Kick-off memo: hand-worked demonstration gripper

Our research group needs a small cable-driven gripper to show, and to study, how one pull can curl several many-jointed fingers. We'll build it ourselves for our own experiments and for visitors to try, about ten a year. It should be cheap: we expect to give some away and to lose some.

What it must do:
- Five fingers lie flat at rest, curl up together into a cage over the palm, and open by themselves when the user lets go.
- One straight pull by hand works all five. There is no motor and no supply. A full pull between finger and thumb is 27 N, and closing round an object must take less than that.
- The pull from flat to fully curled is at most 15 mm, so that it can be made without shifting the grip.
- With the palm up, it holds a light object of up to 20 g and about 35 mm across.

What it must stand:
- A full 27 N pull while one finger is held back.
- A visitor pushing a fingertip the wrong way with about 1 N. The finger must spring back.
- A thousand pulls, indoors, dry, at 15 to 30 °C.

Size and mass:
- Flat, it's no more than 10 mm thick, so that it slips into a document box.
- It stays within 220 x 110 mm in plan, also with the pull fully out.
- It weighs under 25 g.
- Lifted by its handle with the palm level, no fingertip may droop by more than 3 mm, or the flat pose doesn't read as flat.

It mates with nothing but the hand. We must be able to even out the five fingers during assembly, as they'll be judged by whether they move together. Processes, materials and suppliers are open. At ten a year, please keep in mind what a tool would cost per piece.

## Design

**What the numbers ask for**

The payload is tiny: 20 g is 0.2 N, and with the palm up the hub carries it. The real loads come from the user. If one finger is held back, its line can take most of the pull, so I size each line and its ends for the whole 27 N. The other hard demands pull against each other: the joints must be stiff enough to hold a finger flat and to open it, yet soft enough for one hand to curl five fingers.

**Five fingers round a handle**

I use one bar section throughout, 10 mm wide and 9 mm high, which stays under the 10 mm limit. A handle reaches 87 mm from the hub's centre. Even 60 degree steps would leave a 120 degree gap in the cage across the handle. I put the fingers at 44, 117 and 180 degrees to either side instead, so the gap is 88 degrees. The rear fingers' first links lie 2.5 mm off the handle when flat, and still clear it by 0.6 mm when fully curled. The inside corners between fingers have a 1 mm radius.

Each finger has six V notches at a pitch of 6.1 mm, 1 mm wide at the root and 4.5 mm at the top. The hinge line lies 1.55 mm above the underside, so a notch shuts at 2·atan(2.25/7.45) = 33.6 degrees, and a whole finger at about 200. The shut notches are the end stop.

At 20 degrees a hinge the tips' inner edges stand 22 to 24 mm from the hub's axis, and at 25 degrees 16 to 18 mm. A 35 mm object has a radius of 17.5 mm, so it goes in and is then closed on, with travel left.

**Thirty joints that are also springs**

The cheapest joint would be a thin web printed with the finger. A PLA web 0.4 mm thick and 2.2 mm long sees 0.2 x 0.586/2.2 = 5% strain at full curl, well past yield. Pins would turn freely, but need thirty pins and a return spring for each finger. I choose a small grid of polyurethane rubber, 90 Shore A, at each joint: three strips, each 1.5 mm wide and 1.5 mm thick, free over 2.2 mm, tied by a bar at each end. Strain at full curl is 0.75 x 0.586/2.2 = 20%, which this rubber takes elastically.

With a modulus of 25 MPa the strips give 25 x 1.27/2.2 = 14 N mm/rad, and I count on 13 because the bars give a little. A finger weighs about 2 g. Summed over its six hinges, the tip droops by about 2 mm. A solid band 7.5 mm wide would give 24 N mm/rad and spoil the pull. Three spaced strips also resist sideways swing better than the same rubber in one strip.

The grids are laser-cut from sheet. No mould pays at ten grippers a year, so the links, like the hub, cover, knob and plug, are filament-printed in PLA: 25 wedges and 5 tips for each gripper. Each bar pushes home against the end of a blind socket, so the grid's length sets the pitch. The pull comes back through the fingers as thrust, bar against socket end; the glue only fills the play and holds the bar in.

**Pull against travel**

A 0.7 mm braided nylon line runs through each finger at half height. Taut, it rides on the roof of its 1.8 mm passage, 3.5 mm above the hinges. Six notches then take up 13.1 mm. With a lever of 5 mm the force would fall, but the travel would be 18 mm, over the limit.

To shut a notch takes 13 x 0.586 = 7.6 N mm, or 2 N at the 3.9 mm lever that the line has by then. With friction of 0.2 the curled finger doubles that to 4 N. The bends in the hub multiply it by 1.25 for the side lines (63 degrees) and 1.6 for the rear lines (136 degrees). In all: 4 x (1 + 2.5 + 3.2) = 27 N. At 25 degrees a hinge the same sum gives about 17 N. So closing on an object has margin, but shutting every notch has none. At a friction of 0.25 it would take about 34 N, more than a full pull. That stays open: the line's friction on PLA has to be measured, and a slicker line chosen if it's above 0.2.

All five lines end in one knob and move by the same amount, so friction costs force and, apart from the lines' stretch, not curl. An equaliser would let a blocked finger stop while the others close, but it means levers or pulleys between five lines beside a 10 mm handle. I leave it out, so one blocked finger holds back the rest; whether that suits the group's experiments is still to be asked.

**Getting lines round the corner**

A limp line won't push through a closed passage with a 136 degree bend. So the hub's channels are open from below: 1.8 mm wide for each branch, 4.6 mm along the handle, with centreline radii of 3 and 4 mm at the bends. A flush cover 3.6 mm thick sits on ledges and closes them. Taut lines press on roofs and inner walls, never on the cover, so glue at its rim is enough. The hub is printed top face down, with the recess upward. Solid, the whole gripper would come to about 25 g, so hub and handle get sparse infill. The handle's end face leans in by 1 mm toward the underside.

**Ending the lines**

In each tip the line is hitched round a bought steel pin, ISO 2338, 1 x 5 mm. It enters through the notch face and drops behind two shoulders. At 27 N the pin sees 13.5 x 1.25/0.098 = 172 MPa, fine for steel and far too much for a plastic bar of that size.

At the other end the lines must be trimmed evenly. Knots can't be set to a fraction of a millimetre, so the knob is a wedge socket: the five lines go round a tapered plug that their own pull draws tighter. It can be levered out and reset until it is glued. The knob rests with 36 mm of free line before it, which leaves room for fingertips.

**Assembly and service**

Hub on a flat table; then grid, wedge, grid, wedge, out along each finger, with a drop of glue in each socket. The pin goes into the tip with its line on, the line's stiffened end goes straight through five wedges and the hub's eye, and the tip goes home. Turn it over, lay the lines in, and glue the cover. Last come knob and plug: hold the fingers flat, draw each tail with 1 N and press the plug home. Pull ten times, correct, then glue and trim. After that a new line means breaking its pin out of the glue, drawing the new line in behind the old one and fitting a new knob and plug, nearer the handle, as the other four lines have been trimmed. If the old line has snapped in the hub, the cover has to come off too. A worn hinge has to be cut out.

**Check against the brief**

- Five fingers curl together from one pull: met by layout; evenness is to be tested, as a line sets only the sum of its finger's six angles.
- Opening by themselves: to be tested, since line friction works against the strips.
- Closing round an object under 27 N: about 17 N by estimate, to be tested. Glue that creeps onto the strips stiffens them.
- Travel of 15 mm: 13.1 mm by geometry; to be tested, as the lines' stretch comes on top. It may take 1.9 mm; beyond that the line must be a stiffer one.
- Object of 20 g and 35 mm, palm up: met on width; the hold is to be tested, as the joints are soft. The tips meet a ball about 22 mm up, below its middle at 26.5 mm, and can squeeze it upward; if it doesn't stay held, the links must be longer.
- 27 N with one finger held: to be tested. The line sees 27/0.385 = 70 MPa. I estimate that a joint sways at about 35 N of thrust. The tip's shoulders, the glue that keeps the pin down behind them, and the knob's thin pocket corners, 0.65 mm, are the places to watch, and their stresses must be worked out before release.
- 1 N backward: to be tested. The links' heels meet at about 36 degrees, with the strips at about 30% strain. The strips then pull with about 17 N on their glued bars, a bond that still needs its own sum.
- A thousand pulls at 15 to 30 °C: PLA and polyurethane suit the temperature; life is to be tested.
- Thickness of 10 mm: met, 9 mm.
- 220 x 110 mm: met, 183 x 99 mm flat, and under 200 mm long with the pull out.
- Under 25 g: 18.5 g by estimate, but not shown until the infill is set and the sliced weights are added up.
- Droop of 3 mm: about 2 mm by estimate, to be tested.
- Evening out in assembly: met, by the plug.
- Cheap: not shown, as it's not costed; material and hours have to be added up. No piece needs a tool, but the thirty glued joints take time.

The knob is only 6 mm across, which is small for a full pull. That is also to be tried by hand, and if it slips the knob must be wider.

design.py (build123d, millimetres) builds the pieces and their assembly, and ends with product, the parts list, where each made piece names the folder of its shop programs. Its other words: bodies: what moves as one, the first standing still; joins: how the copies of a body hold; joints: a tree, each at 0 in the pose drawn; holds_by: the pair that keeps a setting, or hand, or load; stops: copies that meet at the end of a range; couples: gears, screws, belts and cables; cables: drawn only; order: each copy with the way it comes from, and how far; show: about six seconds of the product at work; flexes: a piece that bends as the hinge; yearly: how many are made in a year; spec: the ratings, loads, sizes and flows of such a product; drives: what moves each axis; tools: tool points with their payload.

FILE: design.py
"""Five-finger gripper: one pull on the knob curls five notched fingers."""
import functools
import math
from collections import namedtuple

from build123d import *


# The bar that handle, hub and fingers are cut from
WIDTH = 10
HEIGHT = 9
HANDLE_END = 87
HANDLE_UNDERCUT = 1
HUB_FILLET = 1

# The star: each finger's angle from the handle, and its first hinge's distance from where it starts
REAR_ANGLE, REAR_ROOT, REAR_START = 44, 15.5, 2
SIDE_ANGLE, SIDE_ROOT = 117, 18
FRONT_ANGLE, FRONT_ROOT = 180, 19

# A finger
NOTCHES = 6
PITCH = 6.1
NOTCH_ROOT = 1
NOTCH_TOP = 4.5
TIP_LENGTH = 4.7

# A hinge grid, one to a joint: three dark strips cross the notch a little above its root, and a bar buried in each link ties them.
# It is polyurethane of 90 Shore A (modulus 25 MPa): 13 N mm/rad, strained by a fifth at full curl, and stable to 35 N of thrust.
STRIPS = 3
STRIP_PITCH = 3
STRIP_WIDTH = 1.5
STRIP_THICKNESS = 1.5  # stock sheet
STRIP_LENGTH = 2.2  # free between the bars
STRIP_FILLET = 0.5
BAR_LENGTH = 1.5
SOCKET_FLOOR = 0.7  # the link's back, under the bar

GLUE_LINE = 0.1  # on each side of a bar, anchor or plug
FIT = 0.2  # on each side of what drops in
LEAD_IN = 0.3

# Five cables, each unbroken from its fingertip to the knob, side by side in the handle
CABLE_Z = HEIGHT / 2
CABLE_D = 0.7
PASSAGE = 1.8  # half a millimetre round the line, in whole layers
SIDE_BEND = 3
REAR_BEND = 4

# The channels are open from below, so that the cables can be laid in, and a flush cover is their floor
COVER_WIDTH = 6.4
COVER_SETBACK = 3.8  # from each first hinge and from the handle's end, which keep a short straight eye
COVER_FILLET = 1

# The crossbar that makes a T of each cable's end; the line is hitched round its middle
ANCHOR_X = 2.7
ANCHOR_D, ANCHOR_WIDTH = 1, 5
ANCHOR_DROP = 1.8  # from the slot that it enters by to its seat
HITCH_WIDTH = 2.2  # three turns of the line

KNOB_X = 126
KNOB_D = 6
KNOB_HEIGHT = 7.5
PLUG_Z = 1.9  # the middle of its thick end
PLUG_RADIUS = 0.8  # of its thick end
PLUG_LENGTH = 2.6  # between the middles of its round ends
PLUG_TAPER = 8  # degrees a side, under the angle of friction
PLUG_GAP = 0.5  # what the line is squeezed to on each flank
PLUG_TRAVEL = 0.6  # left for it to draw tighter
POCKET_FILLET = 0.4
SILL_RADIUS = 0.5  # where the cables turn down

# Sizes that follow
Finger = namedtuple("Finger", "start angle root bend lane")
FINGERS = [
    Finger(REAR_START, REAR_ANGLE, REAR_ROOT, REAR_BEND, 2 * CABLE_D),
    Finger(0, SIDE_ANGLE, SIDE_ROOT, SIDE_BEND, CABLE_D),
    Finger(0, FRONT_ANGLE, FRONT_ROOT, None, 0),
    Finger(0, -SIDE_ANGLE, SIDE_ROOT, SIDE_BEND, -CABLE_D),
    Finger(REAR_START, -REAR_ANGLE, REAR_ROOT, REAR_BEND, -2 * CABLE_D),
]
LAST = NOTCHES - 1
GRID_LENGTH = STRIP_LENGTH + 2 * BAR_LENGTH
GRID_WIDTH = (STRIPS - 1) * STRIP_PITCH + STRIP_WIDTH
GRID_Z = SOCKET_FLOOR + GLUE_LINE
HINGE_Z = GRID_Z + STRIP_THICKNESS / 2
CABLE_PLAY = (PASSAGE - CABLE_D) / 2
BAND_WIDTH = len(FINGERS) * CABLE_D
CHANNEL_Z = CABLE_Z - PASSAGE / 2
TAPER = math.radians(PLUG_TAPER)
PLUG_NOSE = PLUG_RADIUS - PLUG_LENGTH * math.sin(TAPER)

# A notch is shut when the top edges of its wedges meet. The knob draws in what six notches give up,
# at the height of the taut line, which rides on the roofs of its passages.
HALF_CURL = math.atan2(NOTCH_TOP / 2, HEIGHT - HINGE_Z)
CURL = round(2 * math.degrees(HALF_CURL), 1)
NOTCH_FLARE = (NOTCH_TOP - NOTCH_ROOT) / HEIGHT
TAUT_Z = CABLE_Z + CABLE_PLAY
SPAN_OPEN = NOTCH_ROOT + NOTCH_FLARE * TAUT_Z + 2 * LEAD_IN
SPAN_SHUT = SPAN_OPEN * math.cos(HALF_CURL) - 2 * (TAUT_Z - HINGE_Z) * math.sin(HALF_CURL)
STROKE = round(NOTCHES * (SPAN_OPEN - SPAN_SHUT), 1)

ON_FLOOR = (Align.CENTER, Align.CENTER, Align.MIN)
FROM_X = (Align.MIN, Align.CENTER)
UP_TO_X = (Align.MAX, Align.CENTER)


def station(finger, pitches=0):
    """The place on the floor so many pitches beyond a finger's first hinge; x points to the tip."""
    return Pos(finger.start, 0, 0) * Rot(0, 0, finger.angle) * Pos(finger.root + pitches * PITCH, 0, 0)


def hub_route(finger):
    """A cable's way in plan: from its first notch, through the hub, and along its lane to the handle's end."""
    mouth, end = station(finger).position, (HANDLE_END, finger.lane)
    with BuildLine() as route:
        if finger.bend:
            corner = (finger.start + finger.lane / math.tan(math.radians(finger.angle)), finger.lane)
            FilletPolyline(mouth, corner, end, radius=finger.bend)
        else:
            Line(mouth, end)
    return route.wire()


def star(width, setback):
    """The handle and the five stubs in plan, so wide, and ending so far short of the handle's end and the hinges."""
    with BuildSketch() as outline:
        Rectangle(HANDLE_END - setback, width, align=FROM_X)
        for finger in FINGERS:
            with Locations(station(finger, -setback / PITCH)):
                Rectangle(finger.root - setback, width, align=UP_TO_X)
    return outline.sketch


def cover_outline(play=0.0):
    """The cover in plan, with so much play all round."""
    with BuildSketch() as outline:
        add(star(COVER_WIDTH, COVER_SETBACK))
        fillet(outline.vertices(), COVER_FILLET)
        if play:
            offset(amount=play)
    return outline.sketch


@functools.cache
def notch():
    """What one joint takes out of the bar: the V, and a blind socket in each link, on whose end the grid's bar seats."""
    with BuildPart() as cut:
        with BuildSketch(Plane.XZ):
            Polygon((-NOTCH_ROOT / 2, 0), (NOTCH_ROOT / 2, 0), (NOTCH_TOP / 2, HEIGHT), (-NOTCH_TOP / 2, HEIGHT), align=None)
        extrude(amount=WIDTH / 2, both=True)
        with Locations((0, 0, HINGE_Z)):
            Box(GRID_LENGTH, GRID_WIDTH + 2 * GLUE_LINE, STRIP_THICKNESS + 2 * GLUE_LINE)
    return cut.part


def mouths(link):
    """The rims of the sockets and cable passages in a link's end faces."""
    ends = [face for face in link.faces().filter_by(GeomType.PLANE) if face.bounding_box().size.Z > HEIGHT - FIT]
    return [edge for face in ends for rim in face.inner_wires() for edge in rim.edges()]


def flank(z, gap=0.0):
    """How far the plug's flank, or a wall so far off it, lies from the knob's axis at height z."""
    return (PLUG_RADIUS + gap) / math.cos(TAPER) - (z - PLUG_Z) * math.tan(TAPER)


def make_hub():
    """The star hub and the handle, with the branching cable channel inside."""
    with BuildPart() as hub:
        with BuildSketch() as outline:
            add(star(WIDTH, 0))
            between_fingers = outline.vertices().sort_by_distance((0, 0, 0))[:len(FINGERS) - 1]
            fillet(between_fingers, HUB_FILLET)
        extrude(amount=HEIGHT)
        with Locations(*map(station, FINGERS)):
            add(notch(), mode=Mode.SUBTRACT)

        # The handle's end leans in toward the underside
        with BuildSketch(Plane.XZ):
            Polygon((HANDLE_END - HANDLE_UNDERCUT, 0), (HANDLE_END, 0), (HANDLE_END, HEIGHT), align=None)
        extrude(amount=WIDTH / 2, both=True, mode=Mode.SUBTRACT)

        # Five branch channels run into one along the handle
        with BuildSketch(Plane.XY.offset(CHANNEL_Z)):
            for finger in FINGERS:
                trace(hub_route(finger), line_width=PASSAGE)
            with Locations((REAR_START, 0)):
                Rectangle(HANDLE_END, BAND_WIDTH + 2 * CABLE_PLAY, align=FROM_X)
        extrude(amount=PASSAGE, mode=Mode.SUBTRACT)
        chamfer(mouths(hub.part), LEAD_IN)

        # The cover's recess; the ledges beside the channels are its seat
        extrude(cover_outline(FIT), amount=CHANNEL_Z, mode=Mode.SUBTRACT)
    return hub.part


def make_hub_cover():
    """The floor of the channels, flush with the underside; no cable pulls against it."""
    with BuildPart() as cover:
        extrude(cover_outline(), amount=CHANNEL_Z)
        chamfer(cover.edges().group_by(Axis.Z)[-1], LEAD_IN)
    return cover.part


def make_wedge():
    """A finger segment between two notches, pierced for the cable; a wall parts its two sockets."""
    with BuildPart() as wedge:
        Box(PITCH, WIDTH, HEIGHT, align=ON_FLOOR)
        with GridLocations(PITCH, 0, 2, 1):
            add(notch(), mode=Mode.SUBTRACT)
        with Locations((0, 0, CABLE_Z)):
            Box(PITCH, PASSAGE, PASSAGE, mode=Mode.SUBTRACT)
        chamfer(mouths(wedge.part), LEAD_IN)
    return wedge.part


def make_tip():
    """The last segment, which buries the anchor; its origin is under the last hinge."""
    with BuildPart() as tip:
        with BuildSketch():
            Rectangle(TIP_LENGTH, WIDTH, align=FROM_X)
        extrude(amount=HEIGHT)
        add(notch(), mode=Mode.SUBTRACT)
        chamfer(mouths(tip.part), LEAD_IN)

        # The anchor goes in by a slot in the notch's face and drops behind two shoulders
        slot = ANCHOR_D + 2 * GLUE_LINE
        with BuildSketch(Plane.XZ):
            with Locations((ANCHOR_X + GLUE_LINE, CABLE_Z + GLUE_LINE + ANCHOR_DROP / 2)):
                SlotCenterToCenter(ANCHOR_DROP, slot, rotation=90)
            with Locations((ANCHOR_X + GLUE_LINE, CABLE_Z + ANCHOR_DROP)):
                Rectangle(ANCHOR_X, ANCHOR_D + 2 * FIT, align=UP_TO_X)
        extrude(amount=ANCHOR_WIDTH / 2 + FIT, both=True, mode=Mode.SUBTRACT)

        # The hitch and the line pass between the shoulders all the way
        hitch = ANCHOR_D / 2 + CABLE_D
        with BuildSketch(Plane.XZ):
            with Locations((ANCHOR_X + hitch, CABLE_Z + ANCHOR_DROP / 2)):
                Rectangle(ANCHOR_X + hitch, ANCHOR_DROP + 2 * hitch + FIT, align=UP_TO_X)
        extrude(amount=HITCH_WIDTH / 2, both=True, mode=Mode.SUBTRACT)
    return tip.part


def make_hinge():
    """The compliant grid: bearing and return spring of one joint. Its length sets the pitch of its two links."""
    with BuildPart() as hinge:
        with BuildSketch() as grid:
            Rectangle(GRID_LENGTH, GRID_WIDTH)
            chamfer(grid.vertices(), LEAD_IN)
            with GridLocations(0, STRIP_PITCH, 1, STRIPS - 1):
                RectangleRounded(STRIP_LENGTH, STRIP_PITCH - STRIP_WIDTH, STRIP_FILLET, mode=Mode.SUBTRACT)
        extrude(amount=STRIP_THICKNESS)
    return hinge.part


def make_anchor():
    """The crossbar at a cable's end: a dowel pin, ISO 2338."""
    with BuildPart() as anchor:
        Cylinder(ANCHOR_D / 2, ANCHOR_WIDTH, align=ON_FLOOR)
        chamfer(anchor.edges().filter_by(GeomType.CIRCLE), ANCHOR_D / 10)
    return anchor.part


def make_knob():
    """The pull knob, a wedge socket: the cables come in at the front, go down round the plug, and their tails come out above them."""
    roof = PLUG_Z + PLUG_LENGTH + PLUG_NOSE + CABLE_D + PLUG_TRAVEL
    sill, width = CABLE_Z - CABLE_D / 2, BAND_WIDTH + 2 * FIT
    with BuildPart() as knob:
        Cylinder(KNOB_D / 2, KNOB_HEIGHT, align=ON_FLOOR)

        # The tapered pocket, open from below
        for z in (0, sill):
            with BuildSketch(Plane.XY.offset(z)):
                RectangleRounded(2 * flank(z, PLUG_GAP), width, POCKET_FILLET)
        loft(mode=Mode.SUBTRACT)

        # The room over the plug's nose, and the slot for cables and tails with its round sill
        with BuildSketch(Plane.XY.offset(sill)):
            RectangleRounded(2 * flank(sill, PLUG_GAP), width, POCKET_FILLET)
        extrude(amount=roof - sill, mode=Mode.SUBTRACT)
        with BuildSketch(Plane.XZ):
            with BuildLine():
                foot = (-flank(sill - CABLE_D, PLUG_GAP), sill - CABLE_D)
                FilletPolyline((-KNOB_D, sill), (-flank(sill, PLUG_GAP), sill), foot, radius=SILL_RADIUS)
                Polyline(foot, (0, sill), (0, roof), (-KNOB_D, roof), (-KNOB_D, sill))
            make_face()
        extrude(amount=width / 2, both=True, mode=Mode.SUBTRACT)
        chamfer(knob.edges().filter_by(Axis.Z).group_by(Axis.X)[0], SILL_RADIUS)
    return knob.part


def make_knob_plug():
    """The wedge in the bight of the five cables; their pull draws it tighter. Its origin is the middle of its thick end."""
    with BuildPart() as plug:
        with BuildSketch(Plane.XZ):
            Circle(PLUG_RADIUS)
            with Locations((0, PLUG_LENGTH)):
                Circle(PLUG_NOSE)
            with Locations((0, PLUG_RADIUS * math.sin(TAPER))):
                Trapezoid(2 * PLUG_RADIUS * math.cos(TAPER), PLUG_LENGTH * math.cos(TAPER) ** 2, 90 - PLUG_TAPER,
                          align=(Align.CENTER, Align.MIN))
        extrude(amount=BAND_WIDTH / 2 + FIT - GLUE_LINE, both=True)
    return plug.part


if __name__ == "__main__":
    wedge, tip, hinge, anchor = make_wedge(), make_tip(), make_hinge(), make_anchor()
    assembly = Compound(children=[
        Location() * make_hub(),  # Hub-1
        Location() * make_hub_cover(),  # Hub cover-1
        *[station(finger, n + 0.5) * wedge for finger in FINGERS for n in range(LAST)],  # Wedge
        *[station(finger, LAST) * tip for finger in FINGERS],  # Tip
        *[station(finger, n) * Pos(0, 0, GRID_Z) * hinge for finger in FINGERS for n in range(NOTCHES)],  # Hinge
        *[station(finger, LAST) * Pos(ANCHOR_X, ANCHOR_WIDTH / 2, CABLE_Z) * Rot(90, 0, 0) * anchor for finger in FINGERS],  # Anchor
        Pos(KNOB_X, 0, 0) * make_knob(),  # Knob-1
        Pos(KNOB_X, 0, PLUG_Z) * make_knob_plug(),  # Knob plug-1
    ])


# Fingers f are counted anticlockwise from the handle, notches and links n from the hub out; link -1 is the hub.
EACH_FINGER = range(len(FINGERS))
EACH_NOTCH = [(f, n) for f in EACH_FINGER for n in range(NOTCHES)]
FROM_BELOW = {"from": [0, 0, -1], "travel": 2 * HEIGHT}


def link_name(f, n):
    return "hub" if n < 0 else f"finger {f + 1} link {n + 1}"


def joint_name(f, n):
    return f"curl {f + 1}.{n + 1}"


def link_copy(f, n):
    return "Hub-1" if n < 0 else f"Tip-{f + 1}" if n == LAST else f"Wedge-{f * LAST + n + 1}"


def hinge_copy(f, n):
    return f"Hinge-{f * NOTCHES + n + 1}"


def point(f, n, x, z):
    """The point x beyond a hinge, at height z."""
    return list((station(FINGERS[f], n) * Pos(x, 0, z)).position)


def way(f, x, y, z):
    """A direction given along, across and above a finger."""
    return list(Vector(x, y, z).rotate(Axis.Z, FINGERS[f].angle))


def tendon(f):
    """A cable from its anchor, across each notch, round its bend in the hub and along the handle, to its tail in the knob."""
    inward, face, lane = way(f, -1, 0, 0), (NOTCH_ROOT + NOTCH_FLARE * CABLE_Z) / 2, FINGERS[f].lane
    through = [[link_name(f, LAST), point(f, LAST, ANCHOR_X, CABLE_Z), inward]]
    for n in reversed(range(NOTCHES)):
        through.append([link_name(f, n), point(f, n, face, CABLE_Z), inward])
        through.append([link_name(f, n - 1), point(f, n, -face, CABLE_Z), inward])
    for arc in hub_route(FINGERS[f]).edges().filter_by(GeomType.CIRCLE):
        through += [["hub", list(arc @ t + Vector(0, 0, CABLE_Z)), list(arc % t)] for t in (0, 0.25, 0.5, 0.75, 1)]
    through.append(["hub", [HANDLE_END, lane, CABLE_Z], [1, 0, 0]])

    # In the knob: over the sill, down the plug's front, round its thick end, up its back, and out over its nose
    lean, rise, nose = math.sin(TAPER), math.cos(TAPER), PLUG_Z + PLUG_LENGTH
    side = functools.partial(flank, gap=PLUG_GAP / 2)
    low, tail = CABLE_Z - CABLE_D - SILL_RADIUS, nose + PLUG_NOSE + CABLE_D / 2
    bight = [(-KNOB_D / 2, CABLE_Z, 1, 0), (-flank(low, PLUG_GAP + SILL_RADIUS), CABLE_Z, 1, 0),
             (-side(low), low, -lean, -rise), (-side(PLUG_Z), PLUG_Z, -lean, -rise), (0, PLUG_Z - PLUG_RADIUS - CABLE_D / 2, 1, 0),
             (side(PLUG_Z), PLUG_Z, -lean, rise), (side(nose), nose, -lean, rise), (0, tail, -1, 0), (CABLE_D - KNOB_D / 2, tail, -1, 0)]
    return through + [["pull", [KNOB_X + x, lane, z], [dx, 0, dz]] for x, z, dx, dz in bight]


def finger_steps(f):
    """Grids and links are pushed home in turn along the finger, with the links' backs on a flat table; the tip has its anchor in it."""
    home = {"from": way(f, 1, 0, 0), "travel": 2 * PITCH}
    fingertip = [{"put": [link_copy(f, LAST)]}, {"put": [f"Anchor-{f + 1}"], "path": [[0, 0, ANCHOR_DROP], way(f, -PITCH, 0, 0)]}]
    stack = [*[copy(f, n) for n in range(LAST) for copy in (hinge_copy, link_copy)], hinge_copy(f, LAST), f"@fingertip {f + 1}"]
    return [{"group": f"fingertip {f + 1}", "steps": fingertip}, *[{"put": [copy], **home} for copy in stack]]


PLA = {"material": "PLA", "finish": "white plastic"}

product = {
    "name": "Five-finger cable-driven gripper",
    "yearly": 10,  # a laboratory's demonstrator
    "pieces": {
        "Hub": {"folder": "hub", **PLA},
        "Hub cover": {"folder": "hub_cover", **PLA},
        "Wedge": {"folder": "wedge", **PLA},
        "Tip": {"folder": "tip", **PLA},
        "Hinge": {"folder": "hinge", "material": "rubber", "finish": "black rubber"},
        "Anchor": {"bought": "ISO2338 1x5"},
        "Knob": {"folder": "knob", **PLA},
        "Knob plug": {"folder": "knob_plug", **PLA},
    },
    # Each hinge grid is fast in two links and is listed with the inner one
    "bodies": {
        "hub": ["Hub-1", "Hub cover-1", *[hinge_copy(f, 0) for f in EACH_FINGER]],
        "pull": ["Knob-1", "Knob plug-1"],
        **{link_name(f, n): [link_copy(f, n), f"Anchor-{f + 1}" if n == LAST else hinge_copy(f, n + 1)] for f, n in EACH_NOTCH},
    },
    "joins": [
        *[[hinge_copy(f, n), link_copy(f, side), "glue"] for f, n in EACH_NOTCH for side in (n - 1, n)],
        *[[f"Anchor-{f + 1}", link_copy(f, LAST), "glue"] for f in EACH_FINGER],
        ["Hub cover-1", "Hub-1", "glue"],
        ["Knob plug-1", "Knob-1", "glue"],
    ],
    # The knob hangs free on its cables, and 0 is where the fingers lie flat, not a stop
    # Lifted, a finger sags 2 mm at its tip. Pushed backward, a joint gives until the links' heels meet, at 36 degrees,
    # and springs back
    "joints": [
        {"name": "pull", "type": "slide", "on": "hub", "moves": "pull", "at": [HANDLE_END, 0, CABLE_Z], "axis": [1, 0, 0],
         "range": [0, STROKE], "holds_by": "hand"},
        *[{"name": joint_name(f, n), "type": "hinge", "on": link_name(f, n - 1), "moves": link_name(f, n), "at": point(f, n, 0, HINGE_Z),
           "axis": way(f, 0, -1, 0), "range": [0, CURL], "flexes": hinge_copy(f, n)} for f, n in EACH_NOTCH],
    ],
    "stops": [
        *[{"joint": joint_name(f, n), "at": CURL, "between": [link_copy(f, n), link_copy(f, n - 1)]} for f, n in EACH_NOTCH],
        {"joint": "pull", "at": STROKE, "between": [link_copy(0, 0), "Hub-1"]},
    ],
    # A cable sets only the sum of its finger's six angles
    "couples": [{"follows": joint_name(f, n), "drive": "pull", "ratio": CURL / STROKE, "cable": True} for f, n in EACH_NOTCH],
    "drives": [],  # it is worked by hand
    "tools": [{"on": "Hub-1", "at": [0, 0, 2 * HEIGHT], "payload_kg": 0.02}],
    # There is no supply, motor, sensor or wire: the cables are the five tendons, hitched to the anchors and wedged in the knob.
    # Taut, they ride on the roofs and inner walls of their passages; they are drawn along the middle
    "cables": [{"d": CABLE_D, "finish": "white plastic", "through": tendon(f)} for f in EACH_FINGER],
    # Each anchor goes in with its line hitched on. Before the tip is put, the line's stiffened end is pushed straight through
    # five wedges and the hub's eye; it is then laid in the open channel and led out by the handle's eye.
    # The lengths are set last, with the fingers held flat: each tail is drawn round the loose plug by 1 N, and that is pressed home.
    # Until the plug is glued and the tails are trimmed, it can be levered out through the slot for another try.
    # The lines have no steps of their own here
    "order": [
        {"put": ["Hub-1"]},
        *[step for f in EACH_FINGER for step in finger_steps(f)],
        {"put": ["Hub cover-1"], **FROM_BELOW},
        {"put": ["Knob-1"], "from": [1, 0, 0], "travel": 2 * KNOB_D},
        {"put": ["Knob plug-1"], **FROM_BELOW},
    ],
    "show": [
        {"move": {"pull": 0.4 * STROKE}, "seconds": 1.2},  # the fingers rise
        {"move": {"pull": 0.6 * STROKE}, "seconds": 1.2},  # they form the cage
        {"move": {"pull": STROKE}, "seconds": 1.4},  # the notches shut
        {"move": {"pull": 0}, "seconds": 2.2},  # let go
    ],
    "spec": {
        "grams": 18.5,
        "loads": [{"on": "Knob-1", "newtons": 27, "way": [1, 0, 0], "at": [KNOB_X, 0, CABLE_Z]}],  # a full pull between finger and thumb
    },
}
